Small and mid-sized packing firms still stack sealed cases onto pallets by hand at the end of the line. They need a collaborative palletizer that stands at the end of an existing conveyor and fills one pallet while the other is taken away, with people walking nearby and no fence. Lines change, so it must move to another line on an ordinary pallet truck. Dealers install it and look after it: their fitters must be able to adjust, grease and exchange wearing parts on site with hand tools.

The hall is indoors, dry and dusty with card. After a stop or a power cut, a case in the air must not fall.

The maker is a machinery builder with machining, sheet-metal, welding and assembly shops. It has outside suppliers for castings, mouldings, extrusions, rubber, coatings, circuit boards, drives and pneumatics.

| Target or limit | Value |
|---|---|
| Yearly volume | 150 |
| Pallets | two, 1219 × 1016 × 120 mm, on stringers |
| Load height, pallet included | up to 2.4 m |
| Typical case | 303 × 245 × 230 mm, 8 kg |
| Rate | 10 cases a minute |
| Payload, gripping tool included | 20 kg |
| Tool mounting | ISO 9409-1-80-6-M8 |
| Conveyor | 700 mm high, ending midway between the pallets |
| Floor area with both pallets | at most 4.0 × 2.1 m |
| Mass without pallets | at most 600 kg |
| Pallet truck | forks 85 mm high when lowered |
| Supply | 230 V, 16 A, single phase; air at 6 bar |
| Safety functions | PL d to ISO 13849-1 |
| Protection of moving drives | IP54 |

# The design

**What the far corner of the pallet asks**

I start with the hardest case to place. With the pallets either side of a narrow machine, their middles 943 mm from its axis, the centre of the outermost case lies 1410 mm away. The lowest case tops are at 350 mm. The highest are at 2400 mm, and a case must be lifted about 250 mm more to pass its neighbours. The tool therefore works from 350 to 2650 mm.

A gantry could do this, but its frame would have to stand around both pallets and above the load, and no pallet truck would move it. I choose a six-axis arm on a column between the pallets.

The links are 862 and 728.7 mm, 1591 mm when straight. After the wrist's offsets, the far corner leaves 1236 mm to span horizontally, so a fixed shoulder covers 2 × √(1591² − 1236²) = 2000 mm of height. I need 2300, so the column has to lift. One stage of 435 mm, on the same pedestal, reaches 1124 + 435 + 1001 = 2560 mm, which is short. A taller pedestal would cure that, but with the arm almost straight at its limits. Two stages of 435 mm give 870 mm from a column 830 mm high when closed. At 2650 mm the arm is then still 190 mm short of straight. Fully raised, it can still reach down to the conveyor, so the lift need only move between layers, not on every pick.

**Two cases at a time**

Ten cases a minute leave 6 s for a single case, or 12 s for a pair. I take pairs. The gripper has two hubs with four 62 mm cups each, on slotted 6061 arms, so a fitter can set the cups to the case. By volume it weighs about 3.9 kg, so two 8 kg cases bring it to 19.9 kg, with nothing in reserve. At a poor vacuum of 20 kPa four cups hold 4 × 3019 mm² × 0.02 MPa = 242 N, against 78 N of case. The suction valves are open without power, so the ejectors keep sucking in a stop. This does depend on the air supply. Once that fails the cases fall, so spring-closed catches must hold them from below until they are just above their place. The catches' way past neighbouring cases has to be worked out, and the gripper lightened by their weight.

**Joint torques**

At the far bottom corner the payload alone puts 20 × 9.81 × 1.395 = 274 N m on the shoulder. By my mass estimate the links bring it to about 580 N m. The elbow is worst at the far top corner, with 174 N m from the payload and about 250 N m in all. Wrist 1 sees 20 × 9.81 × 0.159 = 31 N m from a centred load.

I use strain wave gears of 100:1 in three sizes:

| Joints | Gear rated / peak, N m | Motor at 80 % efficiency, lasting / peak, N m |
|---|---|---|
| Base, shoulder | 345 / 738 | 560 / 760 |
| Elbow | 178 / 433 | 320 / 440 |
| Wrists | 52 / 107 | 68 / 112 |

Shoulder and elbow therefore work between rated and peak torque at the far corners. That stays open: the mean torque of a full cycle must be worked out against gear life and motor heat. Acceleration comes on top, and the shoulder has only 738 − 580 = 158 N m left for it below its gear's peak, so the quickest moves must be worked out too.

Each joint has a crossed roller bearing, a frameless motor, a spring-applied brake, two encoder rings and its drive board, built as a cartridge that slides into the housing. Many of its round seats are bonded, so a dealer exchanges the whole drive. A hollow shaft carries harness and air hose: 8 + 6 mm in a 20 mm way at the large joints, 5 + 6 mm in 13 mm at the wrists. A spare turn of harness in front of each joint takes up the twist.

The housings turn a corner, and are wider inside than at their necks (160 mm against 132 at the large joints). A steel core could not be drawn out, so they are sand cast in A356 on one core, then milled at three mouths. Between them run turned 6061 tubes with bonded and pinned ends. Rubber bands cover the screws that join them, and foam gaskets seal the PC-ABS caps.

**A lift that stays up**

The column is three square 6061 extrusions, 234, 202 and 178 mm, sliding on acetal pads. The motor rides on the middle stage and turns two Tr20×4 screws through one toothed belt. One screw climbs through a fixed nut, and the other lifts the inner tube. Ball screws would run more easily but would also run down. Here the thread's angle is 4°, against about 7° of friction angle, so the lift holds itself.

Referred to the middle stage, weight asks (2 × 99 + 22) kg × 9.81 = 2160 N. Fully up, the pad rows are at least 216 mm apart. With 580 N m over a corner, friction is 580 / 0.216 × √2 × 2 × 0.1 = 760 N a stage, 1520 N for both. The sum is 3680 N of the 4000 N that I rate the drive for, which is a thin margin. At 3680 N the motor gives about 6.8 N m of its 12. At that rating the top moves at 35 mm/s, so a 230 mm layer takes 6.6 s.

For a hard stop I allow 1900 N m, about three times the static moment, still to be tested. The outer tube's wall is 11 mm, but only 4.5 mm under its T-slots. The pads in its mouth therefore bear on feet near the corners.

Each nut has a catch nut 2 mm away. If a thread strips, the load drops 2 mm, and until then the closing gap shows the wear. The motor's cables bend only in a small standing drag chain of 63 mm radius.

The tubes' service ports are 7 and 8 mm wide, and the pad adjusters' 5 mm key sockets go right through, so card dust could get in. Once the pads are set, rubber plugs close all that come to the outside: 16 key ports, 2 grease ports and 16 sockets. Going up, the column draws in 435 × (202² + 178²) mm³ = 31.5 litres, in 8.7 s at its fastest. Through one 8 mm hole that would be 72 m/s. The belt hatch therefore has 48 such holes, which bring it to 1.5 m/s, and a filter foam lies on them.

**Standing, moving and guarding**

The base is a 15.88 mm steel deck on hollow-section runners 90 mm high, which leaves 5 mm over lowered forks. They enter from the operator end. Dead weight resists tipping with 520 × 9.81 × 0.43 = 2190 N m. That is ample against 580 but close to 1900, so four M16 anchors hold the base.

The outriggers unbolt, and the base is then 860 mm wide. Stops on them keep the pallet 8 mm off its sensor. Their posts carry two of the three safety scanners, and the third looks out of a slot low in the cabinet's front. A scanner ramps arm and lift down and holds them under power. A stop button ramps them down, then cuts their power.

At 150 a year, deck, brackets and cabinet panels are laser cut, bent where needed and powder coated. Some panel edges have no fold and would cut hands, so all cut edges are rounded before coating. Column plates are milled, since they carry bores and threads on common datums.

**Assembly and service**

The base is welded and coated first. The column is built on the bench and bolted down with twelve M8 screws. Then come the cabinet's units and panels, the column's head and top plates, the arm from its foot outward, the gripper and the outriggers. The belt is reached through a hatch under the column. With the lift up and their plugs picked out, small ports in the tubes admit a grease gun and the keys for the lower pads. Those in the outer tube lie just under the roof, so the roof panels beside the column are unscrewed and lifted first. The doors lift out.

**Check against the brief**

- Pallets and 2.4 m load: met for reach at the far corner. Clearance to the cabinet at the nearest row is to be tested, and so is the lift fully up, where it needs 3680 N of its 4000.
- Case and payload: 19.9 kg of 20, to be weighed with the catches on; at rest within the gears' peak torques, 580 of 738 N m at the shoulder, with acceleration still to be added. Lasting duty is to be tested, since shoulder and elbow are above rated torque when stretched.
- Ten cases a minute: to be tested.
- Tool mounting: met, six M8 on an 80 mm circle round a 50 mm recess, with an 8 mm pin.
- Conveyor height: met for reach. With case tops at 930 mm, 1000 mm from the column's axis, the arm spans 1343 of its 1591 mm even when fully raised.
- Floor area: met, 3.62 × 1.86 m over the posts.
- Mass: about 520 kg by estimate; to be weighed.
- Forks: met on a flat floor, 90 mm against 85.
- Supply: met for the lasting load, 1800 W or 7.8 A. Short peaks of arm and lift together are to be tested. Air isn't shown: the ejectors are made for 6 bar, so the loss on the way to them, through regulator, 6 mm hose and swivels, must be worked out.
- PL d: the safety unit is rated for it; the whole chain is to be assessed.
- No fence: not shown; the scanners' fields must be worked out from the stopping times of arm and lift.
- IP54: to be tested, with the column's 34 outer ports and key sockets plugged and its air drawn through the filter.
- Held cases: while air lasts, shown only for a case at rest, 242 N against 78; the jerk as the brakes close in a power cut must be worked out. Missed once the air runs out, until the catches are in.
- Hand-tool service: met for belt, screwed-on suction cups, greasing and setting the guide pads; missed for exchanging the lower ones and the lead screws' nuts, since the column must be taken apart. With no cheap cure in sight, I ask the buyer whether dealers may exchange the column whole, with a hoist. Missed too for the wipers: as closed rings they go on only with the arm and head plate off, so they must be slit at one corner and glued on round the tubes. New mouth pads must be faced to the measured gap, which is to be tried on site; a worn joint drive is exchanged whole.
- Volume: the processes suit 150 a year.

I know these weak spots. The spine alone carries each post's hood, since a 5 mm strut at a front corner would hide 2.9° of the scanner's field, and someone standing there would go unseen; the spine's stiffness is to be tested. The M8 end screws leave 4 mm of metal to the inner tube's face, and the hollow dowels round two of them only 2 mm at its corners; the strength there in a hard stop must be worked out. Nothing locates outriggers or hood spines before their screws are tight. The arm needs about 3.2 m of headroom for the top layer.

Not yet in the model below:

- Needed for release: the catches and a lighter gripper, slit wipers, and the buyer's answer on exchanging the column.

design.py (build123d, millimetres) builds the pieces and their assembly, and ends with product, the parts list, where each made piece names the folder of its shop programs. Its other words: bodies: what moves as one, the first standing still; joins: how the copies of a body hold; joints: a tree, each at 0 in the pose drawn; stops: copies that meet at the end of a range; couples: gears, screws, belts and cables; cables: drawn only; order: each copy with the way it comes from, and how far; show: about six seconds of the product at work; beside: lies by the product; bends: pressed aside as the other moves; yearly: how many are made in a year; spec: the ratings, loads, sizes and flows of such a product; drives: what moves each axis; tools: tool points with their payload; unit: two parts of one bought reducer or screw; tolerances: datums, sizes and fits that matter, by piece. Part 1 of 5:

FILE: design.py
"""Two-pallet collaborative palletizer: floor base, cabinet, telescopic lift column, six-axis arm and eight-cup gripper."""

import math
from types import SimpleNamespace as Sizes

from build123d import *


# ---- Screws
PITCH = {3: 0.5, 4: 0.7, 5: 0.8, 6: 1, 8: 1.25, 10: 1.5, 12: 1.75, 15: 1, 16: 1, 18: 1, 20: 1.5, 22: 1.5}
CLEAR = {3: 3.4, 4: 4.5, 5: 5.5, 6: 6.6, 8: 9, 10: 11}
CAP_HEAD = {3: 5.5, 4: 7, 5: 8.5, 6: 10, 8: 13, 10: 16}
COUNTERBORE = {3: 6.5, 4: 8, 5: 10, 6: 11, 8: 15, 10: 18}
CLINCH_HOLE, STUD_D, LUG_T, LUG_L = 6.4, 5, 1, 18  # M5 self-clinching nuts and studs, and the earth leads' ring lugs
SUNK = 0.3  # a countersunk head lies this far under its face

# ---- Base
DECK_T, RUNNER_H, RUNNER_W = 15.88, 90, 60
DECK_Z = RUNNER_H + DECK_T
BASE_REAR, BASE_FRONT, BASE_HALF, BASE_CORNER = -612, 1070, 430, 65
POCKET_FROM, POCKET_TO, FOOT_T, ANCHOR_T = 80, 200, 4.76, 9.53  # anchor pockets, measured from the ends of the base
REAR_BAR_T, DECK_WAY = 20, (-200, 100)
DECK_EYES, DECK_CORNER_HOLE, DECK_NOTCH = (640, 340), (1030, 380), (56, 172, 18)  # threads for lifting eyes and for guide plates; from, to and depth of the notches in front
COVER_HALF, COVER_H, COVER_L, COVER_FOOT = 150, 130, 280, 28
PEDESTAL, PEDESTAL_WALL, HAND_HOLE, SEAT_PLATE, SEAT_T = 250, ANCHOR_T, (140, 115), 340, DECK_T
UPRIGHT, UPRIGHT_WALL, UPRIGHT_X, UPRIGHT_Y, UPRIGHT_TOP = 40, 5, (230, 870), 62, 890
OUTRIGGER_W, OUTRIGGER_H, OUTRIGGER_WALL, OUTRIGGER_Z, OUTRIGGER_FROM = 50, 100, 4, 62, 200
SLEEVE_D, OUTRIGGER_BOLTS = 18, [(y, z) for y in (230, 330) for z in (35, 70)]
POST, POST_R, POST_WALL, POST_Y, POST_H, HOOD_Z, POST_TOP, LID_T = 150, 22, 3, 1715, 245, 281, 350, 3.04
OUTRIGGER_X = BASE_REAR - OUTRIGGER_W / 2
POST_OFF = POST / 2 * math.sqrt(0.5)  # the posts stand at 45 degrees, on the outriggers' mitred ends
OUTRIGGER_L = POST_Y - POST_OFF - OUTRIGGER_FROM
# Hollow sections: width, height, wall, corner
RUNNER_TUBE, UPRIGHT_TUBE = (RUNNER_W, RUNNER_H, 4, 6), (UPRIGHT, UPRIGHT, UPRIGHT_WALL, 8)
OUTRIGGER_TUBE, POST_TUBE = (OUTRIGGER_W, OUTRIGGER_H, OUTRIGGER_WALL, 6), (POST, POST, POST_WALL, POST_R)
GROMMET_HOLE, TIP_HOLES, LINK_L, LINK_SCREWS = 20, (95, 205), 70, (25, 50)  # from an outrigger's end
PALLET_SENSOR_Z, PALLET_SENSOR_L, PALLET_SENSOR_OUT = 85, 35, 8
PALLET_STOP_W, PALLET_STOP_T, PALLET_STOP_OFF = 50, 16, 472  # each way from the pallet's middle
SPINE_W, SPINE_T, SPINE_FROM, SPINE_TO, HOOD_SCREW_Z = 80, 6.35, 190, 335, 315
SCANNER, SCANNER_H, SCANNER_EYE, SCANNER_SCREWS = 104, 50, 30, 50
PALLET_L, PALLET_W, PALLET_H, PALLET_X, PALLET_Y = 1219, 1016, 120, 15, 943
CASE_L, CASE_W, CASE_H, CASE_Y = 303, 245, 230, -622

# ---- Cabinet: its outline from the side, x and z, from the operator end over the roof
SHEET, BEND_R, CABINET_HALF, FLANGE, SEAM_IN = 2.28, 2.5, 225, 24, 14
FRONT, REAR, ROOF = 1045, -275, 930
SLOT_Z, SLOT_H, SLOT_DEPTH = 222, 32, 130  # the front scanner looks out here
CABINET = [(FRONT, DECK_Z), (FRONT, 455), (965, 880), (920, ROOF), (305, ROOF), (-230, 785), (REAR, 735), (REAR, DECK_Z)]
DOOR_X, DOOR_Z, DOOR_CORNER, DOOR_GAP, LOCK_Z, LOCK_FLATS, CAM_T = (320, 815), (165, 895), 25, 2, 858, 20, 4
STRIP_L, STRIP_W, STRIP_T = 400, 30, 3
VENT_Z, VENT_ROWS, VENT_PITCH, VENT_W, VENT_LENGTHS, VENT_GAP = 335, 9, 45, 7, (105, 50, 80, 30), 28
STOP_AT, RESET_AT, BUTTON_HOLE, BARREL_L, BLOCK_L = (880, 862), (880, 803), 22.4, 14, 45
CONTROLLER_W, CONTROLLER_D, CONTROLLER_Z, CONTROLLER_H, CONTROLLER_LID = 344, 153, 486, 442, 10
CARRIER_T = 4.76
CONTROLLER_X = UPRIGHT_X[1] + UPRIGHT / 2 + CARRIER_T
CONTROLLER_SCREWS = [(y, z) for y in (-120, 120) for z in (540, 850)]
LIGHT_Y, LIGHT_FROM, LIGHT_L, LIGHT_SCREWS = 187, 62, 285, 220
PENDANT_W, PENDANT_H, PENDANT_T, PENDANT_TILT, PENDANT_AT, PENDANT_SCREWS = 350, 220, 26, 28, (778, 995), 75
HOLDER_W, HOLDER_X, HOLDER_T = 150, 720, 4.76
SOCKET_AT, ISOLATOR_AT, ISOLATOR_PLATE, ISOLATOR_SCREWS = (690, -130), (700, 160), 54, 42  # on the roof
FRONT_SEAM, ROOF_SEAMS, SEAM_GAP, SEAM_SCREWS = 395, (655, 0), 1, 20  # z and x of the panels' seams; the screws stand in pairs beside them
BRUSH_AT, BRUSH_L, BRUSH_W = (195, -130), 60, 40  # along the roof's slope from the column's axis, and across
BACKPLATE_T, BACKPLATE_Z, RAIL_Z, RAIL_L = 4.76, (200, 860), 620, 420
BOX_W, BOX_H, BOX_D, BOX_FOOT, BOX_AT, FAN_AT, AIR_AT, EARTH_AT = 460, 449, 254, 3, (565, 460), (560, 775), (400, 380), (740, 760)
CONVEYOR_AT, MAINS_AT, AIR_INLET_AT = (120, 290), (120, 170), (40, 170)  # y and z in the rear panel

# ---- Lift column, 830 closed and 1700 open
COLUMN_Z, COLUMN_H, STROKE = 300, 830, 435
ARM_Z = COLUMN_Z + COLUMN_H
FOOT_PLATE, PLATE_T, FOOT_SCREWS = 315, 16, [(x, y) for x in (-135, -45, 45, 135) for y in (-135, -45, 45, 135) if 135 in (abs(x), abs(y))]
TOP_PLATE, TOP_T, TOP_CORNER, TOP_GRID, HEAD_PLATE, HEAD_T = 285, 22, 4, 22.5, 252, 15
TOP_SCREWS = [(110 * a, 110 * b) for a in (-1, 1) for b in (-1, 1)] + [(118, 0), (0, 118), (-118, 0), (0, -118)]
WIPER_T, WIPER_GRIP, FINGER_GAP = 3, 0.3, 25
HEAD_Z = ARM_Z - TOP_T - HEAD_T
TUBE_TOP = HEAD_Z - FINGER_GAP - WIPER_T  # closed, the head plate still clears a finger (ISO 13854)
OUTER = Sizes(side=234, bore=212, corner=6, bore_corner=14, z=COLUMN_Z + PLATE_T, top=TUBE_TOP, port=106.5)
MIDDLE = Sizes(side=202, bore=188, corner=8, bore_corner=6, z=350, top=TUBE_TOP)
INNER = Sizes(side=178, bore=168, corner=6, bore_corner=16, z=370, top=HEAD_Z, port=81)
T_SLOTS = (-67.5, -22.5, 22.5, 67.5)
PAD_W, PAD_H, PAD_T, PAD_LIFT = 166, 40, 4, 0.97  # a pad stands off its wall on two adjusters, 0 to 2 as the extrusions fall, and is set to 0.03 of play
MOUTH_PAD_W, PAD_FOOT_W, PAD_FOOT_IN = 182, 13, 2  # the pads in the outer tube's mouth stand on a foot at each end, beyond the last T-slot
ADJUSTER_D, ADJUSTER_L, DOG_D, DOG_L, ADJUSTER_KEY, KEY_HOLE, GREASE_HOLE = 16, 6, 8, 3, 5, 7, 8
PAD_LOW, PAD_TOP = Sizes(back=22, off=T_SLOTS[-1]), {"Outer": Sizes(back=40, off=45), "Middle": Sizes(back=22, off=T_SLOTS[-1])}  # adjusters: from the tube's end, and from the middle of its face
HOLLOW_DOWEL = (10, 12)
PORT_PLUG = Sizes(long=3.5, tight=0.3, sunk=0.5, slot=6.5)  # in the ports that come to the outside; slot: the depth of a T-slot
MOTOR_AT, CLIMB_AT, LIFT_AT, ROD_APART, ROD_D, STOP_D = (-35, -35), (45, 5), (-26, 46), 96, 18, 24
LOW_SENSOR_AT, SENSOR_L, SENSOR_GAP = (-75, 75), 70, 3
CABLE_AT, MOTOR_CABLE_D, WELL_D, WELL_WALL = (67, -56), 8, 20, 1.5  # the motor's two cables rise in a well, from the connector to the bridge
WELL_FLOOR = Sizes(d=30, long=30, spigot=26, spigot_l=15, socket=15)  # long and socket: down from the foot plate
# Their drag chain, 11 x 20 inside, stands in an arch from the bridge to a plate over the motor; turn: of its plane, from x
MOTOR_CHAIN = Sizes(r=63, thick=15, inside=(11, 20), pitch=20, links=24, turn=-15, flange=46, screws=34, sunk=4.5, pocket=1.5)
CHAIN_POSTS, CHAIN_POST_D, CHAIN_POST_L, CHAIN_POST_SEAT, CHAIN_PLATE_T, SEAT_PLAY = [(18, -72), (18, -52)], 12, 262, 3, 10, 0.5
HATCH_X, HATCH_Y, HATCH_RIM = (-76, 18), (-76, 42), 14  # in the foot plate, under the belt and the motor's screws
HATCH_AIR = Sizes(d=8, pitch=12, count=(6, 8), foam=10, play=5)  # the column breathes through these holes and the filter foam on them
MOTOR_PLAY, MOTOR_SET, WASHER_T = 2.5, 1, 3  # the motor shifts in its holes to tension the belt, 424 long
NEMA, NEMA_HOLES, NEMA_PILOT, NEMA_FLANGE, MOTOR_L, MOTOR_REAR, MOTOR_SHAFT = 86, 69.6, 73, 10, 156, 50, 14  # NEMA 34
LEAD_D, LEAD, LEAD_L, SUPPORT_H, SUPPORT_HOLES = 20, 4, 508, 32, 50
NUT_FLANGE, NUT_T, NUT_D, NUT_L, NUT_HOLES, NUT_ROOM = 48, 12, 30, 40, 39, 4  # NUT_ROOM: over a screw's support, at the end of the stroke
CATCH_L, CATCH_GAP, CATCH_PIN_D, CATCH_PIN_L = 16, 2, 3, 6
# The face of each nut that its catch nut stands at: the climbing screw would fall through its nut, the lifting nut down its screw
CATCH_FACES = {"Climbing": Pos(0, 0, NUT_L - NUT_T), "Lifting": Pos(0, 0, -NUT_T) * Rot(180, 0, 0)}
NIPPLES = {"Climbing": (NUT_FLANGE, -NUT_T / 2, 0), "Lifting": (NUT_D, PLATE_T + 8, 90)}  # on each nut: diameter, height and the way it looks
KEY_W, KEY_L, KEY_DEEP = 5, 18, 3  # DIN 6885, in the 14 mm shaft ends
MOTOR_TEETH, SCREW_TEETH, BELT_PITCH, BELT_W, BELT_T, PULLEY_Z, PULLEY_H = 22, 21, 8, 20, 2.2, 322, 26
DRIVE_Z = MIDDLE.z + PLATE_T
BRIDGE_Z = DRIVE_Z + STROKE + SUPPORT_H + NUT_ROOM + NUT_T
NUT_Z = BRIDGE_Z - STROKE + CATCH_L + CATCH_GAP
WELL_Z, WELL_TOP, HIGH_SENSOR_Z = COLUMN_Z - WELL_FLOOR.socket, BRIDGE_Z + 12, MIDDLE.z + STROKE - 9
CONNECTOR_Z, CHAIN_PLATE_Z = COLUMN_Z - WELL_FLOOR.long, DRIVE_Z + CHAIN_POST_L - 2 * CHAIN_POST_SEAT
LOWER_STOP_L, UPPER_STOP_L = MIDDLE.z - OUTER.z, BRIDGE_Z - DRIVE_Z - STROKE
CHAIN_X, CHAIN_D, CHAIN_Z, BRACKET_D, BRACKET_T, BRACKET_SCREWS = 62, 28, 843, 44, 16, 50  # the arm's drag chain hangs in a loop of R63

D1, UPPER_ARM, FOREARM, D4, D5, D6 = 236.3, 862, 728.7, 201, 159.3, 154.3
BASE_TURN, LEAN, FOLD = -2, 25.5, 58  # about the column; upper arm from upright; between upper arm and forearm
ELBOW_RANGE = 160  # each way from straight; beyond it the wrist meets the shoulder
JOINT_GAP, BAND_T, BAND_TIGHT, TRIM_W, RATIO = 1, 1.5, 1, 5, 100
ARM_FOOT, ARM_SCREWS, ARM_SCREW_TURN, ARM_SKIRT, ARM_CABLE_Z = 245, 210, 7.5, 22, 42
FOOT_PORTS, FOOT_PORT_Y = {"Arm socket": (0, 22, 30), "Air coupling": (-28, 16, 22)}, 101  # x, thread and seat
DOWEL_D, DOWEL_L, DOWEL_OUT, DOWEL_SLOT = 8, 40, 10, 13  # two pins locate the arm, in a hole and a slot
TOOL_SOCKET_Z, TOOL_PLATE_T, TOOL_BORE = 23, 16, 16
SENSOR = Sizes(d=90, high=14, hub=42, pilot=20, rim=56, spoke=8, step=2, hub_screws=(5, 20, 6, 32), rim_screws=(4, 20, 6, 81))  # force sensor
SENSOR_GASKET, HOSE_SEAL = Sizes(bore=58, d=68, free=3), Sizes(bore=5.8, tight=1.5, long=7)  # they close the arm at the tool flange
TOOL_CIRCLE, TOOL_RECESS, TOOL_PIN = 80, 50, 8  # ISO 9409-1-80-6-M8
SPIGOT_RELIEF = 0.3  # a tube seats on its shoulder, and its spigot ends short of the floor
CAP_WALL, RIM_T, GATE_OFF = 2.5, 9, 3.7
GASKET_T, GASKET_FREE, SPACER_D = 1, 1.5, 5  # spacers under the screws set the foam's squeeze, a third
SHAFT_FLAT, CLOSE_FIT, REGISTER_L, SEAL_W, SWIVEL_L, RING_GAP = 1, 0.01, 2, 7, 16, 1.4  # RING_GAP: from the encoder rings to the board, whose sensors are 1 high
STANDOFF_TURN, BRAKE_TURN, PLATE_TURN, BRAKE_PLUG_TURN = 30, 60, 90, 300
# Sockets on the boards, from their middles: to the mouth, to the back of the mated plug, the wires' height, and the pegs
MEGA_FIT, MICRO_FIT = Sizes(mouth=12, plug=24, z=9, pegs=(8.55, 3.02)), Sizes(mouth=7, plug=17, z=6, pegs=(2.35, 1.74))


def plug(kind, out, turn, inward=True):
    """A socket so far out from a board's middle; its mouth looks along the place's y."""
    return Sizes(kind=kind, place=Rot(0, 0, turn - 90) * Pos(0, out) * Rot(0, 0, 180 * inward))


def joint_size(**given):
    """A joint along its axis, from the mouth of its housing (z = 0) inward. Screw sets are (thread, length, count, circle).
    use names its brake and its board; the harness comes in by the first of its sockets and goes on by the second."""
    j = Sizes(**given)
    j.z_ring = j.z_main + j.main_w  # back of the crossed roller bearing
    j.z_shoulder = j.z_ring + j.lip  # the housing's shoulder
    j.z_web = j.z_ring + 1 + j.cup_l  # back of the gear
    j.z_stator = j.z_web + j.web + j.winding + 1
    j.z_end = j.z_stator + j.stack + j.winding + 2  # end of the motor support
    j.z_brake = j.z_end + 7
    j.z_board = j.z_brake + j.rear.standoff
    return j


# Behind the motor the three large joints are alike
# rings: over the output's encoder ring, and inside and over the motor's; notch: from, width and corner of the way for the motor's plug
# The sockets' pins stand out under the board, so they all lie outside the motor's ring
ARM_REAR = Sizes(name="arm", journal=40, bearing=52, bearing_name="6808", tube=25, way=20, seal=42, brake=76, brake_l=18, brake_screws=(4, 25, 3, 64),
                 standoff=28, standoffs=90, board=106, board_hole=22, rings=(45, 50, 65), notch=(38.5, 28, 8), motor_plug=46, motor_pegs=(2.33, 10.87),
                 plugs={"shaft": plug(MEGA_FIT, 38, 180), "branch": plug(MEGA_FIT, 43.5, 90, False), "wrists": plug(MICRO_FIT, 37, 225)})
WRIST_REAR = Sizes(name="wrist", journal=25, bearing=37, bearing_name="6805", tube=16, way=13, seal=28, brake=50, brake_l=10, brake_screws=(3, 16, 3, 43),
                   standoff=20, standoffs=65, board=73, board_hole=15, rings=(29, 30, 45), notch=(25.5, 16, 5), motor_plug=30.5, motor_pegs=None,
                   plugs={"shaft": plug(MICRO_FIT, 27.3, 180), "branch": plug(MICRO_FIT, 29.2, 90, False)})
TOOL_BOARD = Sizes(board=70, board_hole=12, standoff=3, standoffs=62, motor_pegs=None, plugs={"shaft": plug(MICRO_FIT, 26, 180)}, tool_plug=26, sensor_plug=(17, -17))
LARGE = joint_size(name="large", gear=40, r=88, wall=8, band=18, spigot=150, spigot_l=22, spigot_wall=9, radial=(6, 20, 16), disc=12, seat=158, z_main=8, main_w=24, race=120,
                   lip=5, collar=22, neck=132, hub=70, hub_t=6, boss_l=10, cup=102, cup_l=44, spline=124, spline_t=20, web=10, stator=115, rotor=82, stack=32, winding=6,
                   outer=(6, 35, 12, 144), output=(8, 25, 8, 94), flex=(8, 30, 10, 52), circular=(5, 30, 16, 113), plate=(4, 16, 3, 123), pin=(8, 20), rear=ARM_REAR,
                   use="arm", sockets=("shaft", "branch"), rated=345, peak=738, speed=120)
MEDIUM = joint_size(name="medium", gear=32, r=75, wall=5, band=15, spigot=130, spigot_l=19, spigot_wall=8, radial=(5, 16, 12), disc=10, seat=138, z_main=8, main_w=20, race=104,
                    lip=4, collar=20, neck=114, hub=58, hub_t=5, boss_l=8, cup=82, cup_l=36, spline=106, spline_t=16, web=10, stator=96, rotor=68, stack=28, winding=5,
                    outer=(5, 30, 8, 126), output=(6, 20, 8, 80), flex=(6, 25, 12, 44), circular=(4, 25, 16, 98), plate=(4, 16, 3, 104), pin=(6, 16), rear=ARM_REAR,
                    use="elbow", sockets=("branch", "wrists"), rated=178, peak=433, speed=150)
SMALL = joint_size(name="small", gear=20, r=50, wall=4, band=13, spigot=84, spigot_l=14, spigot_wall=6, radial=(4, 12, 8), disc=7, seat=91, z_main=6, main_w=14, race=68,
                   lip=3, collar=12, neck=76, hub=38, hub_t=4, boss_l=6, cup=52, cup_l=27, spline=70, spline_t=10, web=9, stator=60, rotor=42, stack=14, winding=3,
                   outer=(3, 20, 8, 83), output=(4, 16, 8, 52), flex=(4, 20, 10, 28), circular=(3, 16, 12, 62), plate=(3, 12, 3, 67.5), pin=(4, 12), rear=WRIST_REAR,
                   use="wrist", sockets=("branch", "shaft"), rated=52, peak=107, speed=210)

# Housings: reach from the mouth to the branch's axis, branch from the barrel's axis to its mouth, the blend in the corner, the cap's
# seam (tilt, distance from where the axes cross), and lid: the thickness of a flat cap, where the barrel runs on past the branch;
# root: the radius in the core's corners.
BASE_HOUSING = Sizes(j=LARGE, reach=131, branch=119, blend=10, seam=(22, 54), lid=9, driven=True, trim=0, root=2.5)
SHOULDER_HOUSING = Sizes(j=LARGE, reach=148, branch=119, blend=14, seam=(36, 46), lid=0, driven=True, trim=0, root=2.5)
ELBOW_HOUSING = Sizes(j=MEDIUM, reach=131, branch=112, blend=14, seam=(38, 35), lid=0, driven=True, trim=TRIM_W, root=2.5)
FOREARM_BEND = Sizes(j=MEDIUM, reach=94, branch=104, blend=4, seam=(38, 37), lid=0, driven=False, trim=0, root=0)
WRIST_HOUSING = Sizes(j=SMALL, reach=94, branch=D5 - 94 - JOINT_GAP, blend=6, seam=(36, 24), lid=0, driven=True, trim=0, root=2.5)
TOOL_HOUSING = Sizes(j=SMALL, reach=94, branch=WRIST_HOUSING.branch, blend=5, seam=(22, 30), lid=7, driven=True, trim=0, root=0)
FOOT_H = D1 - BASE_HOUSING.reach - JOINT_GAP
TOOL_L = D6 - TOOL_HOUSING.reach - JOINT_GAP
UPPER_L = UPPER_ARM - SHOULDER_HOUSING.branch - ELBOW_HOUSING.branch
FORE_L = FOREARM - FOREARM_BEND.branch - WRIST_HOUSING.branch
# The tubes' ends are bonded into bored seats, against a shoulder, and each is clocked by a pin
UPPER_BORE, FORE_BORE, END_SEAT, BOND_L, END_PIN, END_PIN_Z = 142, 96, {"large": 160, "medium": 144, "small": 98}, 25, (4, 12), 18

# ---- Gripper
BEAM_L, BEAM_W, BEAM_T, HUB_X, HUB_L, HUB_W, HUB_T = 330, 60, 14, 115, 110, 96, 14
CUP_X, CUP_Y, PIVOT_Y, CROSS_X, PIVOT_X = 295, 168, 30, 80, 150
BAR_L, BAR_W, BAR_T, BAR_SLOT = 210, 24, 14, (60, 210)
CUP_D, CUP_H, STEM_H, CUP_NARROW = 62, 30, 16, 90  # CUP_NARROW: the rows of cups as they are set for two of these cases end to end
EJECTOR_L, EJECTOR_W, EJECTOR_H, EJECTOR_SCREWS = 60, 40, 24, 40


# ======== Sketch and feature helpers
FLIP = Rot(180, 0, 0)


def outline(points):
    """A face through corners (x, y). A third number rounds that corner, or chamfers it if negative."""
    ends = []
    for before, point, after in zip([points[-1], *points], points, [*points[1:], points[0]]):
        corner, size = Vector(point[:2]), point[2] if len(point) > 2 else 0
        a, b = ((Vector(p[:2]) - corner).normalized() for p in (before, after))
        half = math.acos(max(-1, min(1, a.dot(b)))) / 2
        back = size / math.tan(half) if size > 0 else -size
        ends.append((corner + a * back, corner + (a + b).normalized() * (size / math.sin(half) - size) if size > 0 else None, corner + b * back))
    edges = []
    for (start, middle, end), following in zip(ends, [*ends[1:], ends[0]]):
        if (end - start).length > 1e-6:
            edges.append(Edge.make_line(start, end) if middle is None else Edge.make_three_point_arc(start, middle, end))
        if (following[0] - end).length > 1e-6:
            edges.append(Edge.make_line(end, following[0]))
    face = Face(Wire(edges))
    return face if face.normal_at().Z > 0 else -face


def oblong(x0, x1, y0, y1, corner=0):
    return outline([(x0, y0, corner), (x1, y0, corner), (x1, y1, corner), (x0, y1, corner)])


def square(side, corner=0):
    return oblong(-side / 2, side / 2, -side / 2, side / 2, corner)


def beside(path, t, left_r, right_r):
    """The corners of a line that runs t to the left of a path, with a radius for its left and its right turns."""
    points = [Vector(p) for p in path]
    ways = [(b - a).normalized() for a, b in zip(points, points[1:])]
    line = []
    for point, a, b in zip(points, [ways[0], *ways], [*ways, ways[-1]]):
        turn, corner = a.cross(b).Z, point + Vector(0, 0, 1).cross(a + b) * (t / (1 + a.dot(b)))
        line.append((corner.X, corner.Y, 0 if abs(turn) < 1e-9 else left_r if turn > 0 else right_r))
    return line


def folded(path, t=SHEET, r=BEND_R):
    """The section of a bent sheet: one face follows the path, the metal lies to its left."""
    return outline(beside(path, 0, r + t, r) + beside(path, t, r, r + t)[::-1])


def turned(part, points):
    """Revolves a half section, given as (diameter, z) or (diameter, z, corner), about z."""
    part.profile = outline([(p[0] / 2, *p[1:]) for p in points])
    revolve(Plane.XZ * part.profile, Axis.Z)


def ring(bore, outside, z0, z1, edge=0.4):
    return [(bore, z0, -edge), (outside, z0, -edge), (outside, z1, -edge), (bore, z1, -edge)]


def rod(d, length, place=Location()):
    return Solid.make_cylinder(d / 2, length).moved(place)


def holes(part, spots, d, depth, counterbore=None, countersink=0, thread=0, ream=False):
    """Holes that go in along each spot's -z. counterbore: (diameter, depth); thread: the depth that is tapped."""
    core, above = d - PITCH[d] if thread else d, 0.2
    wall = [(d, -thread), (core, -thread)] if 0 < thread < depth else []
    foot = core if wall else d
    if counterbore:
        mouth = [(counterbore[0], above), (counterbore[0], -counterbore[1]), (d, -counterbore[1])]
    else:
        mouth = [(countersink + 2 * above, above), (d, (d - countersink) / 2)] if countersink else [(d, above)]
    section = [(0, above), *mouth, *wall, (foot, -depth), (0, -depth)]
    tool = Solid.revolve(Plane.XZ * outline([(a / 2, z) for a, z in section]), 360, Axis.Z)
    add([tool.moved(spot) for spot in spots], mode=Mode.SUBTRACT)
    part.holes = [*getattr(part, "holes", []), *(Sizes(at=s.position, along=-s.z_axis.direction, d=d, core=core, depth=depth, counterbore=counterbore,
                                                       countersink=countersink, thread=thread, ream=ream) for s in spots)]


def tapped(part, spots, m, depth, through=False):
    holes(part, spots, m, depth if through else depth + 3 * PITCH[m], thread=depth)


def sunk_holes(part, spots, m, depth):
    holes(part, spots, CLEAR[m], depth, countersink=2.24 * m + 2 * SUNK)


def finished(part):
    """The solid, with the turned section and the holes that it was built from."""
    piece = part.part
    piece.holes, piece.profile = getattr(part, "holes", []), getattr(part, "profile", None)
    return piece


def at(points, z=0, turn=Location()):
    return [Pos(x, y, z) * turn for x, y in points]


def circle_of(d, count, z=0, turn=Location(), start=0, centre=(0, 0)):
    return [Pos(*centre) * Rot(0, 0, start + 360 * k / count) * Pos(d / 2, 0, z) * turn for k in range(count)]


def bolts(screws, z, turn=Location(), start=0):
    return circle_of(screws[3], screws[2], z, turn, start)


def corners(apart, centre=(0, 0), other=None):
    return [(centre[0] + a * apart / 2, centre[1] + b * (other or apart) / 2) for a in (-1, 1) for b in (-1, 1)]


def round_about(d, count, z, start=None):
    """Spots on a cylinder, looking outward."""
    return circle_of(d, count, z, Rot(0, 90, 0), 180 / count if start is None else start)


def on_sides(side, z, offsets, sides=(0, 90, 180, 270)):
    """Spots on the faces of a square, looking outward."""
    return [Rot(0, 0, turn) * Pos(side / 2, offset, z) * Rot(0, 90, 0) for turn in sides for offset in offsets]


def deeper(spots, by):
    return [spot * Pos(0, 0, -by) for spot in spots]


def make_screw(head, m, length):
    """ISO 4762 ("Cap"), ISO 7380 ("Button"), ISO 10642 ("Countersunk") or ISO 4026 ("Set"); the shank points to -z."""
    tip = [(m, -length + 0.1 * m), (0.8 * m, -length), (0, -length)]
    button = {3: 5.7, 4: 7.6, 5: 9.5, 6: 10.5, 8: 14, 10: 17.5}[m]
    top, key, section = {
        "Cap": (m, {3: 2.5, 4: 3, 5: 4, 6: 5, 8: 6, 10: 8}[m], [(0.9 * CAP_HEAD[m], m), (CAP_HEAD[m], 0.9 * m), (CAP_HEAD[m], 0), (m, 0)]),
        "Button": (0.55 * m, 0.62 * m, [(0.8 * m, 0.55 * m), (0.8 * button, 0.32 * m), (button, 0.08 * m), (button, 0), (m, 0)]),
        "Countersunk": (0, 0.62 * m, [(2.24 * m, 0), (m, -0.62 * m)]),
        "Set": (0, 0.5 * m, [(m, 0)])}[head]
    with BuildPart() as part:
        turned(part, [(0, top), *section, *tip])
        with BuildSketch(Plane.XY.offset(top)):
            RegularPolygon(key / 2, 6, major_radius=False)
        extrude(amount=-0.4 * m, mode=Mode.SUBTRACT)
    return part.part


def make_nut(m, across, thick):
    with BuildPart() as part:
        with BuildSketch():
            RegularPolygon(across / 2, 6, major_radius=False)
            Circle(m / 2, mode=Mode.SUBTRACT)
        extrude(amount=thick)
    return finished(part)


def make_pin(d, length):
    return make_round([(0, 0), (d, 0, -d / 10), (d, length, -d / 10), (0, length)])


def make_round(points):
    """A bought part that is round: its half section."""
    with BuildPart() as part:
        turned(part, points)
    return finished(part)


# ======== Arm: housings and caps
def branch_mouth(h):
    return Pos(0, h.branch, h.reach) * Rot(-90, 0, 0)


def seam(h, offset=0):
    """The plane on which the cap sits."""
    tilt = math.radians(h.seam[0])
    normal = Vector(0, -math.sin(tilt), math.cos(tilt))
    return Plane(Vector(0, 0, h.reach) + normal * (h.seam[1] + offset), (1, 0, 0), normal)


def bend_body(h, wall, past):
    """Barrel and branch, joined by a bend that is full at the outer corner and blended at the inner one."""
    r, hub = h.j.r - wall, h.j.r + h.blend
    low = h.reach - hub

    def rail(x, y):
        pull = (0.55 * (hub - r) * (r + y) + 0.99 * (hub + r) * (r - y)) / (2 * r)
        return [(x, y, low), (x, y, low + pull), (x, hub - pull, h.reach - y), (x, hub, h.reach - y)]

    box = [(0, r), (r, r), (r, 0), (r, -r), (0, -r), (-r, -r), (-r, 0), (-r, r), (0, r)]
    faces = [Face.make_bezier_surface([rail(*c) for c in box[k:k + 3]], [[w] * 4 for w in (1, math.sqrt(0.5), 1)]) for k in (0, 2, 4, 6)]
    for start, way, length, side in (((0, 0, low), (0, 0, -1), low + past, (0, 1, 0)), ((0, hub, h.reach), (0, 1, 0), h.branch + past - hub, (0, 0, -1))):
        faces += Solid.make_cylinder(r, length, Plane(start, side, way)).faces().sort_by(Axis(start, way))[1:]
    return Solid(Shell(faces))


def barrel_body(h, wall, past):
    """A barrel that runs on past its branch; the branch swells a little toward its mouth."""
    r, long = h.j.r - wall, h.branch + 2 * h.blend
    barrel = Solid.make_cylinder(r, h.reach + 2 * r + past, Plane((0, 0, -past), (0, -1, 0), (0, 0, 1)))
    narrow = 0.955 * r
    body = barrel.fuse(Solid.make_cone(narrow, narrow + (r - narrow) * long / (h.branch - h.j.band), long, Plane((0, 0, h.reach), (0, 0, 1), (0, 1, 0))))
    body = body.fillet(h.blend, body.edges().filter_by(GeomType.BSPLINE))
    return body.split(Plane((0, h.branch + past, 0), z_dir=(0, -1, 0)))


def skin(h, wall=0, past=0):
    return (barrel_body if h.lid else bend_body)(h, wall, past)


def seam_box(h):
    """The extent of the seam, in its own plane."""
    return seam(h).to_local_coords(skin(h).split(seam(h)).faces().sort_by(Axis(seam(h).origin, seam(h).z_dir))[0]).bounding_box()


def cap_screws(h):
    box = seam_box(h)
    points = [(0, box.min.Y + 6), (0, box.max.Y - 7)] + [(s * (box.max.X - 6.5), box.center().Y) for s in (-1, 1) if h.j is not SMALL]
    return [seam(h).location * Pos(x, y) for x, y in points]


def housing_room(h, stock=0, past=1):
    """What the core leaves open; stock is what the cutters take off its necks, past is how far it stands out of the three mouths."""
    j, box = h.j, seam_box(h)
    spigot_neck = j.spigot - 8
    collar, neck = (j.z_shoulder + j.collar, j.neck - 2 * stock) if h.driven else (j.spigot_l + 5, spigot_neck)
    room = skin(h, j.wall, 2).split(Plane.XY.offset(collar)).split(Plane((0, h.branch - j.spigot_l - 5, 0), z_dir=(0, -1, 0))).split(seam(h, -RIM_T), Keep.BOTTOM)
    if h.root:
        room = room.fillet(h.root, [edge for face in room.faces().filter_by(GeomType.PLANE) for edge in face.edges()])
    window = Face(Wire([Edge.make_ellipse(box.size.X / 2 - 12, box.size.Y / 2 - 12)])).moved(seam(h, -RIM_T - 3).location * Pos(0, box.center().Y))
    parts = [Solid.extrude(window, seam(h).z_dir * (RIM_T + 3 + past)), rod(neck, collar + 1 + past, Pos(0, 0, -past) * Rot(0, 0, 90)),
             rod(spigot_neck, j.spigot_l + 8 + past, branch_mouth(h) * Pos(0, 0, -j.spigot_l - 8) * Rot(0, 0, 90))]
    if h.driven and j is not LARGE:  # the drive board passes the rim
        parts.append(rod(j.rear.board + 4, j.z_board + 11 - collar, Pos(0, 0, collar + 2) * Rot(0, 0, 90)).split(seam(h, past), Keep.BOTTOM))
    return room.fuse(*parts)


def band_screws(j, d=None):
    """The radial screws under a band, about a socket whose mouth is at z = 0 and looks to +z."""
    return round_about(d or 2 * (j.r - BAND_T), j.radial[2], -j.band / 2)


def socket(part, j, mouth):
    """A bore for the next spigot, a seat for the band, and the screw holes under it."""
    bore = [(0, 1), (j.spigot + 3.06, 1), (j.spigot + 0.06, -0.5), (j.spigot + 0.06, -j.spigot_l), (0, -j.spigot_l)]
    for section in (bore, ring(2 * (j.r - BAND_T), 2 * j.r + 20, -j.band, 1, 0)):
        revolve(mouth * Plane.XZ.location * outline([(p[0] / 2, p[1]) for p in section]), mouth.z_axis, mode=Mode.SUBTRACT)
    sunk_holes(part, [mouth * s for s in band_screws(j)], j.radial[0], j.r - j.spigot / 2)


def make_housing(h):
    j = h.j
    body, room, lid_screws = skin(h).split(seam(h, -GASKET_T), Keep.BOTTOM), housing_room(h), deeper(cap_screws(h), GASKET_T)
    with BuildPart() as part:
        add(body)
        add(room, mode=Mode.SUBTRACT)
        socket(part, j, branch_mouth(h))
        if h.driven:
            seat = [(0, -1), (j.seat / 2 + 1.52, -1), (j.seat / 2 + 0.02, 0.5), (j.seat / 2 + 0.02, j.z_shoulder), (0, j.z_shoulder)]
            revolve(Plane.XZ * outline(seat), Axis.Z, mode=Mode.SUBTRACT)
            tapped(part, bolts(j.outer, j.z_shoulder, FLIP), j.outer[0], 2.5 * j.outer[0] + 0.5)
        else:
            socket(part, j, FLIP)
        if h.trim:
            revolve(Plane.XZ * oblong(j.r - BAND_T, j.r + 1, -1, h.trim), Axis.Z, mode=Mode.SUBTRACT)
        tapped(part, lid_screws, 3, 5)
    return finished(part)


def cap_body(h, wall=0):
    """In the seam's own frame: the rest of the bend, or a flat lid with a drafted rim."""
    if not h.lid:
        return skin(h, wall, 2).split(seam(h, -bool(wall))).moved(seam(h).location.inverse())
    box = seam_box(h)
    rims = [Wire([Edge.make_ellipse(box.size.X / 2 - wall - z / 10, box.size.Y / 2 - wall - z / 10)]).moved(Pos(0, box.center().Y, z)) for z in (-bool(wall), h.lid - wall)]
    lid = Solid.make_loft(rims, ruled=True)
    return lid.fillet(h.lid / 2 - wall, lid.faces().sort_by(Axis.Z)[-1].edges())


def make_cap(h):
    screws = [seam(h).location.inverse() * spot for spot in cap_screws(h)]
    body, room = cap_body(h), cap_body(h, CAP_WALL).cut(*[Solid.make_cone(4.8, 5.6, 40).moved(spot * Pos(0, 0, -5)) for spot in screws])
    with BuildPart() as part:
        add(body)
        add(room, mode=Mode.SUBTRACT)
        add([Solid.make_cone(3.05, 3.55, 28).moved(spot) for spot in deeper(screws, -2)], mode=Mode.SUBTRACT)
        holes(part, deeper(screws, -2), CLEAR[3], 3)
    return finished(part)


def make_cap_gasket(h):
    """In the seam's own frame, at its free thickness."""
    local = seam(h).location.inverse()
    rim = (skin(h).split(seam(h), Keep.BOTTOM) - housing_room(h)).moved(local).faces().filter_by(Plane.XY).sort_by(Axis.Z)[-1]
    with BuildPart() as part:
        extrude(Pos(0, 0, -GASKET_T) * rim, GASKET_FREE, dir=(0, 0, 1))
        holes(part, [local * spot for spot in deeper(cap_screws(h), GASKET_T - GASKET_FREE)], SPACER_D, GASKET_FREE)
    return finished(part)


def make_band(j, width=None):
    """It is stretched onto its seat."""
    return make_round(ring(2 * (j.r - BAND_T) - BAND_TIGHT, 2 * j.r, -(width or j.band), 0, 0))


# ======== Arm: foot, tubes and tool flange
def arm_dowels(z, turn=Location()):
    return circle_of(ARM_SCREWS, 2, z, turn, ARM_SCREW_TURN + 30)


def foot_port(name, y=FOOT_PORT_Y):
    return Pos(FOOT_PORTS[name][0], y, ARM_CABLE_Z) * Rot(-90, 0, 0)


def dowel_slot():
    return arm_dowels(0)[1] * oblong(-DOWEL_SLOT / 2, DOWEL_SLOT / 2, -DOWEL_D / 2 - 0.02, DOWEL_D / 2 + 0.02, DOWEL_D / 2)


def make_arm_foot():
    j, seat = LARGE, 2 * (LARGE.r - BAND_T)
    low = FOOT_H - j.band - TRIM_W
    with BuildPart() as part:
        turned(part, [(176, 0, -1), (ARM_FOOT, 0, -1), (ARM_FOOT, ARM_SKIRT, 12), (2 * j.r + 4, low), (seat, low), (seat, FOOT_H, -0.3), (j.spigot + 0.06, FOOT_H, -0.5),
                      (j.spigot + 0.06, FOOT_H - j.spigot_l), (j.spigot - 8, FOOT_H - j.spigot_l), (j.spigot - 8, FOOT_H - j.spigot_l - 6), (176, 45, 10)])
        holes(part, circle_of(ARM_SCREWS, 6, low, start=ARM_SCREW_TURN), CLEAR[10], low, counterbore=(26, low - ARM_SKIRT))
        sunk_holes(part, [Pos(0, 0, FOOT_H) * s for s in band_screws(j)], j.radial[0], j.r - j.spigot / 2)
        for name, (_, m, d) in FOOT_PORTS.items():
            holes(part, [foot_port(name, ARM_FOOT / 2)], m, 46, counterbore=(d, ARM_FOOT / 2 - FOOT_PORT_Y), thread=46)
        holes(part, arm_dowels(0, FLIP)[:1], DOWEL_D + 0.02, DOWEL_OUT + 2, ream=True)
        extrude(dowel_slot(), DOWEL_OUT + 2, mode=Mode.SUBTRACT)
    return finished(part)


def spigot_holes(part, j, mouth):
    tapped(part, [mouth * s for s in band_screws(j, j.spigot)], j.radial[0], j.spigot_wall + 1, through=True)


def end_pin(d, z=END_PIN_Z):
    """The spot of a tube end's pin, on a diameter."""
    return round_about(d, 1, z, 90)


def end_seat(j, z, way):
    """Of a tube's half section: from its mouth at z to the shoulder."""
    return [(END_SEAT[j.name], z, -0.5), (END_SEAT[j.name], z + way * BOND_L)]


def end_pin_holes(part, j, outside, z):
    holes(part, end_pin(outside, z), END_PIN[0], (outside - END_SEAT[j.name]) / 2 + 1, ream=True)


def make_upper_tube():
    step = END_SEAT["large"] - 2
    with BuildPart() as part:
        turned(part, [(2 * LARGE.r, 0, -0.3), (2 * LARGE.r, 30, 200), (2 * MEDIUM.r + 2, 105, 400), (2 * MEDIUM.r, UPPER_L, -0.3), *end_seat(MEDIUM, UPPER_L, -1),
                      (UPPER_BORE, UPPER_L - BOND_L), (UPPER_BORE, 95), (step, BOND_L + 15), (step, BOND_L), *end_seat(LARGE, 0, 1)[::-1]])
        end_pin_holes(part, LARGE, 2 * LARGE.r, END_PIN_Z)
        end_pin_holes(part, MEDIUM, 2 * MEDIUM.r, UPPER_L - END_PIN_Z)
    return finished(part)


def make_forearm_tube():
    with BuildPart() as part:
        turned(part, [(2 * MEDIUM.r, 0, -0.3), (2 * MEDIUM.r, 26, 150), (118, 135, 600), (2 * SMALL.r + 2, FORE_L, -0.3), *end_seat(SMALL, FORE_L, -1),
                      (FORE_BORE, FORE_L - BOND_L), (FORE_BORE, 184), (UPPER_BORE, BOND_L + 1), (UPPER_BORE, BOND_L), *end_seat(MEDIUM, 0, 1)[::-1]])
        end_pin_holes(part, MEDIUM, 2 * MEDIUM.r, END_PIN_Z)
        end_pin_holes(part, SMALL, 2 * SMALL.r + 3, FORE_L - END_PIN_Z)
    return finished(part)


def make_tube_end(j):
    """A spigot for a housing's socket (z < 0) on a sleeve that is bonded into a tube (z > 0)."""
    inside, end, bore = j.spigot - 2 * j.spigot_wall, SPIGOT_RELIEF - j.spigot_l, END_SEAT[j.name]
    with BuildPart() as part:
        turned(part, [(inside, end, -0.5), (j.spigot, end, -0.5), (j.spigot, 0), (bore - 0.1, 0, -0.3), (bore - 0.1, BOND_L, -0.3), (bore - 7, BOND_L), (bore - 7, 12), (inside, 4)])
        spigot_holes(part, j, Location())
        holes(part, end_pin(bore - 0.1), END_PIN[0], 4.5, ream=True)
    return finished(part)


def make_tool_flange():
    """z = 0 is its face. It hangs on the force sensor's hub, and touches nothing else of the arm."""
    top, floor = TOOL_PLATE_T, TOOL_PLATE_T - SENSOR.step - 0.5
    with BuildPart() as part:
        turned(part, [(TOOL_BORE, 6, -0.5), (TOOL_RECESS, 6), (TOOL_RECESS, 0, -0.5), (2 * SMALL.r, 0, -1.5), (2 * SMALL.r, top, -0.3),
                      (SENSOR.pilot + 0.04, top, -0.4), (SENSOR.pilot + 0.04, floor), (TOOL_BORE, floor)])
        tapped(part, circle_of(TOOL_CIRCLE, 6, 0, FLIP, 30), 8, top, through=True)
        holes(part, circle_of(TOOL_CIRCLE, 1, 0, FLIP), TOOL_PIN, 10, ream=True)
        sunk_holes(part, bolts(SENSOR.hub_screws, 6, FLIP), SENSOR.hub_screws[0], top - 6)
    return finished(part)


SENSOR_TOP = TOOL_PLATE_T + SENSOR.high

def make_sensor_housing():
    """In the tool flange's frame. It carries the force sensor's rim; its skirt stops 0.5 short of the flange."""
    j, seat, low, floor, bore = SMALL, 2 * (SMALL.r - BAND_T), TOOL_PLATE_T + 0.5, TOOL_L - SMALL.spigot_l, SMALL.spigot - 2 * SMALL.spigot_wall
    with BuildPart() as part:
        turned(part, [(SENSOR.d + 0.04, low, -0.5), (2 * j.r, low, -0.3), (2 * j.r, TOOL_L - j.band), (seat, TOOL_L - j.band), (seat, TOOL_L, -0.3), (j.spigot + 0.06, TOOL_L, -0.5),
                      (j.spigot + 0.06, floor), (bore, floor), (bore, SENSOR_TOP), (SENSOR.d + 0.04, SENSOR_TOP)])
        tapped(part, bolts(SENSOR.rim_screws, SENSOR_TOP, FLIP), SENSOR.rim_screws[0], 10)
        sunk_holes(part, [Pos(0, 0, TOOL_L) * s for s in band_screws(j)], j.radial[0], j.r - j.spigot / 2)
        tapped(part, round_about(2 * j.r, 1, TOOL_L - TOOL_SOCKET_Z, 90), 8, j.r - bore / 2 + 1, through=True)
    return finished(part)


def make_force_sensor():
    """In the tool flange's frame: a hub and a rim, and between them four spokes with strain gauges."""
    s, low = SENSOR, TOOL_PLATE_T + SENSOR.step
    with BuildPart() as part:
        turned(part, [(TOOL_BORE, TOOL_PLATE_T - s.step), (s.pilot, TOOL_PLATE_T - s.step, -0.4), (s.pilot, TOOL_PLATE_T), (s.hub, TOOL_PLATE_T), (s.hub, SENSOR_TOP), (TOOL_BORE, SENSOR_TOP)])
        turned(part, ring(s.rim, s.d, low, SENSOR_TOP))
        with PolarLocations((s.hub + s.rim) / 4, 4, 45):
            with Locations((0, 0, (low + SENSOR_TOP) / 2)):
                Box((s.rim - s.hub) / 2 + 2, s.spoke, s.spoke)
        tapped(part, bolts(s.hub_screws, TOOL_PLATE_T, FLIP), s.hub_screws[0], s.high, through=True)
        sunk_holes(part, bolts(s.rim_screws, low, FLIP), s.rim_screws[0], s.high - s.step)
        tapped(part, board_screws(TOOL_BOARD, SENSOR_TOP), 3, 8)
    return finished(part)


def make_sensor_gasket():
    """At its free thickness. It sticks under the sensor's rim and seals on the tool flange, inside its threads; being foam, it takes no load past the sensor."""
    return make_round(ring(SENSOR_GASKET.bore, SENSOR_GASKET.d, 0, SENSOR_GASKET.free, 0))


def make_hose_seal():
    return make_round(ring(HOSE_SEAL.bore, TOOL_BORE + HOSE_SEAL.tight, 0, HOSE_SEAL.long, 1))


# ======== Arm: the made parts of a joint
def output_pin(j, z, turn=Location()):
    return circle_of(j.output[3], 1, z, turn, 180 / j.output[2])


def make_output_flange(j):
    end, inside, floor = -JOINT_GAP - j.spigot_l, j.spigot - 2 * j.spigot_wall, j.z_main - j.disc
    with BuildPart() as part:
        turned(part, [(inside, end, -0.5), (j.spigot, end, -0.5), (j.spigot, j.z_main - 1, -0.8), (j.race - 3, j.z_main - 1), (j.race - 3, j.z_main),
                      (j.hub + 0.04, j.z_main, -0.5), (j.hub + 0.04, floor, -0.5), (inside, floor)])
        holes(part, bolts(j.output, j.z_main), CLEAR[j.output[0]], j.disc)
        holes(part, output_pin(j, j.z_main), j.pin[0] + 0.02, j.disc, ream=True)
        spigot_holes(part, j, Pos(0, 0, -JOINT_GAP))
    return finished(part)


def make_hollow_shaft(j):
    """It carries the cables, and the output's angle back to the board."""
    b, face, end = j.rear, j.z_main - j.hub_t, j.z_board - RING_GAP
    with BuildPart() as part:
        turned(part, [(b.way, face, -1), (j.hub, face, -0.5), (j.hub, j.z_main, -0.3), (b.tube, j.z_main), (b.tube, end, -0.3), (b.way, end, -0.5)])
        holes(part, bolts(j.flex, face, FLIP), CLEAR[j.flex[0]], j.hub_t)
    return finished(part)


def make_motor_support(j):
    """It registers in the main bearing, so that the gear is centred on the output without the housing."""
    b, outside, web_end, front, flange = j.rear, j.neck - 1, j.z_web + j.web, j.z_ring - REGISTER_L, j.seat - 0.5
    with BuildPart() as part:
        turned(part, [(j.spline + CLOSE_FIT, front, -0.5), (outside, front, -0.4), (outside, j.z_ring), (flange, j.z_ring, -0.3), (flange, j.z_shoulder, -0.5), (outside, j.z_shoulder), (outside, j.z_end, -0.5),
                      (j.stator + 0.06, j.z_end, -0.5), (j.stator + 0.06, j.z_stator), (j.stator - 8, j.z_stator), (j.stator - 8, web_end), (b.bearing + 0.02, web_end, -0.5),
                      (b.bearing + 0.02, web_end - 7), (b.bearing - 4, web_end - 7), (b.bearing - 4, j.z_web), (j.spline + CLOSE_FIT, j.z_web)])
        holes(part, bolts(j.outer, j.z_ring, FLIP), CLEAR[j.outer[0]], j.lip)
        tapped(part, bolts(j.circular, j.z_web, FLIP), j.circular[0], j.circular[1] - j.spline_t + 1)
        tapped(part, bolts(j.plate, j.z_end, start=PLATE_TURN), j.plate[0], j.plate[1] - 7 + 1.5)
    return finished(part)


def rotor_flats(j):
    """The flats for the wave generator and the brake disc: each from the shaft's end to its shoulder."""
    return (j.z_web - j.spline_t + 2, j.z_web), (j.z_board - 6.5, j.z_brake)


def flat_of(b, z0, z1, play=0):
    """What a flat takes off the shaft, or leaves in a hub."""
    return Pos(0, 0, min(z0, z1)) * oblong(b.journal / 2 - 1 - SHAFT_FLAT + play, b.journal / 2, -b.journal / 6 - 0.6, b.journal / 6 + 0.6), abs(z1 - z0)


def make_rotor_shaft(j):
    b, d, web_end, ((start, _), (end, _)) = j.rear, j.rear.journal + 0.01, j.z_web + j.web, rotor_flats(j)
    ends, middle = b.journal - 2, b.journal + 3
    with BuildPart() as part:
        turned(part, [(b.tube + 2, start, -0.3), (ends, start, -0.5), (ends, j.z_web), (d, j.z_web, -0.4), (d, web_end), (middle, web_end), (middle, web_end + 1.5), (middle + 4, web_end + 1.5),
                      (middle + 4, j.z_stator), (middle, j.z_stator), (middle, j.z_end - 2, -0.3), (d, j.z_end - 2), (d, j.z_brake, -0.4), (ends, j.z_brake), (ends, end, -0.5), (b.tube + 2, end, -0.3)])
        for flat in rotor_flats(j):
            extrude(*flat_of(b, *flat), mode=Mode.SUBTRACT)
    return finished(part)


def board_screws(b, z):
    return circle_of(b.standoffs, 3, z, start=STANDOFF_TURN)


def plug_notch(j):
    """Open to the plate's edge: the motor's leads are laid in with their plug on, and the plug is drawn off its socket into it."""
    start, wide, corner = j.rear.notch
    return oblong(start, j.neck / 2 + wide / 2, -wide / 2, wide / 2, corner)


def make_bearing_plate(j):
    b, face, pilot = j.rear, j.z_end - 2, j.stator + 0.02
    with BuildPart() as part:
        turned(part, [(b.bearing + 0.02, face, -0.5), (pilot, face, -0.5), (pilot, j.z_end), (j.neck - 1, j.z_end, -0.3), (j.neck - 1, j.z_brake, -0.5), (b.bearing - 4, j.z_brake, -0.3),
                      (b.bearing - 4, face + 7.4), (b.bearing + 0.02, face + 7.4)])
        holes(part, bolts(j.plate, j.z_brake, start=PLATE_TURN), CLEAR[j.plate[0]], 9)
        tapped(part, bolts(b.brake_screws, j.z_brake, start=BRAKE_TURN), b.brake_screws[0], 9, through=True)
        tapped(part, board_screws(b, j.z_brake), 3, 9, through=True)
        extrude(Pos(0, 0, face) * plug_notch(j), 9, mode=Mode.SUBTRACT)
    return finished(part)


def make_drive_board(b, sockets):
    pegs = [p.place * Pos(s * p.kind.pegs[0], p.kind.pegs[1]) for p in map(b.plugs.get, sockets) for s in (-1, 1)]
    pegs += [Pos(b.motor_plug + b.motor_pegs[0], s * b.motor_pegs[1]) for s in (-1, 1) if b.motor_pegs]
    with BuildPart() as part:
        with BuildSketch():
            Circle(b.board / 2)
            Circle(b.board_hole / 2, mode=Mode.SUBTRACT)
            with Locations(board_screws(b, 0)):
                Circle(1.6, mode=Mode.SUBTRACT)
            with Locations(pegs):
                Circle(1.5, mode=Mode.SUBTRACT)
        extrude(amount=1.6)
    return part.part


def make_main_outer_ring(j):
    m, middle, recess, floor = j.outer[0], j.z_main + j.main_w / 2, j.neck - 1 + CLOSE_FIT, j.z_ring - REGISTER_L - 0.5
    with BuildPart() as part:
        turned(part, [*ring(j.race + 1, j.seat, j.z_main + 0.5, j.z_ring, 0.5)[:3], (recess, j.z_ring, -0.4), (recess, floor), (j.race + 1, floor),
                      (j.race + 1, middle + 2), (j.race + 5, middle), (j.race + 1, middle - 2)])
        holes(part, bolts(j.outer, j.z_main, FLIP), CLEAR[m], j.main_w, counterbore=(CAP_HEAD[m] + 0.5, m + 0.5))
    return finished(part)


def make_main_inner_ring(j):
    """With its rollers."""
    middle, floor = j.z_main + j.main_w / 2, j.z_ring - j.boss_l
    with BuildPart() as part:
        turned(part, [(j.rear.tube + 0.04, j.z_main, -0.6), (j.race - 1, j.z_main, -0.5), (j.race - 1, middle - 2.95), (j.race + 4.9, middle), (j.race - 1, middle + 2.95),
                      (j.race - 1, j.z_ring - 0.5, -0.5), (j.hub + CLOSE_FIT, j.z_ring - 0.5, -0.5), (j.hub + CLOSE_FIT, floor), (j.rear.tube + 0.04, floor)])
        holes(part, bolts(j.flex, j.z_main, FLIP), CLEAR[j.flex[0]], j.main_w)
        tapped(part, bolts(j.output, j.z_main, FLIP), j.output[0], j.output[1] - j.disc + 2, through=True)
        holes(part, output_pin(j, j.z_main, FLIP), j.pin[0], j.pin[1] / 2)
    return finished(part)


def make_flexspline(j):
    floor, cup, bore = j.z_ring - j.boss_l, j.z_ring + 1, j.rear.tube + 1
    with BuildPart() as part:
        turned(part, [(bore, floor), (j.hub, floor, -0.5), (j.hub, cup), (j.cup, cup, 2), (j.cup, j.z_web - 0.5), (j.cup - 1.6, j.z_web - 0.5), (j.cup - 1.6, cup + 0.8, 1.2),
                      (j.hub, cup + 0.8), (j.hub, cup + 3), (bore, cup + 3)])
        tapped(part, bolts(j.flex, floor, FLIP), j.flex[0], j.boss_l + 4, through=True)
    return finished(part)


def make_circular_spline(j):
    with BuildPart() as part:
        turned(part, ring(j.cup + 0.2, j.spline, j.z_web - j.spline_t, j.z_web, 0.5))
        holes(part, bolts(j.circular, j.z_web), CLEAR[j.circular[0]], j.spline_t)
    return finished(part)


def make_wave_generator(j):
    """Its hub holds the seal that runs on the hollow shaft."""
    bore, front, rim, seal = j.rear.journal - 1.98, rotor_flats(j)[0][0], j.cup - 1.8, j.rear.seal
    with BuildPart() as part:
        turned(part, [(bore, front - 1), (seal, front - 1), (seal, front - 1 - SEAL_W), (seal + 6, front - 1 - SEAL_W, -0.5), (seal + 6, front), (rim, front, -0.5), (rim, j.z_web - 1.5, -0.5),
                      (bore + 7, j.z_web - 1.5), (bore + 7, j.z_web), (bore, j.z_web, -0.4)])
        extrude(*flat_of(j.rear, front, j.z_web, 0.04))
    return finished(part)


def make_shaft_seal(j):
    """DIN 3760 A; its lip looks into the gear's grease."""
    tube, seal, back = j.rear.tube, j.rear.seal, rotor_flats(j)[0][0] - 1
    front = back - SEAL_W
    return make_round([(seal, back), (seal, front), (seal - 3, front), (seal - 3, back - 1.5), (tube + 5, back - 1.5), (tube + 3, front + 1), (tube, front + 1), (tube, front + 2), (tube + 2, back)])


def make_stator(j):
    bore, coil, z0, z1 = j.rotor + 1, j.stator - 9, j.z_stator, j.z_stator + j.stack
    return make_round([(bore, z0), (bore + 1, z0), (bore + 1, z0 - j.winding, 1.5), (coil, z0 - j.winding, 1.5), (coil, z0), (j.stator, z0, -0.5), (j.stator, z1, -0.5), (coil, z1),
                       (coil, z1 + j.winding - 1, 1.5), (bore + 1, z1 + j.winding - 1, 1.5), (bore + 1, z1), (bore, z1)])


def make_rotor(j):
    return make_round(ring(j.rear.journal + 3.06, j.rotor, j.z_stator, j.z_stator + j.stack))


def make_ball_ring(b, outer):
    return make_round(ring(b.journal + 4, b.bearing, 0, 7, 0.3) if outer else ring(b.journal, b.journal + 3.8, 0, 7, 0.3))


def make_brake(b):
    bore, slot = b.journal + 5, b.brake_screws[3] - b.brake_screws[0] - 2
    with BuildPart() as part:
        turned(part, [*ring(bore, b.brake, 0, b.brake_l), (bore, 4.7), (slot, 4.7), (slot, 2.3), (bore, 2.3)])
        holes(part, bolts(b.brake_screws, b.brake_l, start=BRAKE_TURN), CLEAR[b.brake_screws[0]], b.brake_l)
    return finished(part)


def make_brake_disc(b):
    bore, hub, rim = b.journal - 1.96, b.journal + 4, b.brake_screws[3] - b.brake_screws[0] - 3
    with BuildPart() as part:
        turned(part, [(bore, 0, -0.4), (hub, 0), (hub, 2.5), (rim, 2.5), (rim, 4.5), (hub, 4.5), (hub, b.brake_l + 0.5), (bore, b.brake_l + 0.5)])
        extrude(*flat_of(b, 0, b.brake_l + 0.5, 0.04))
    return finished(part)
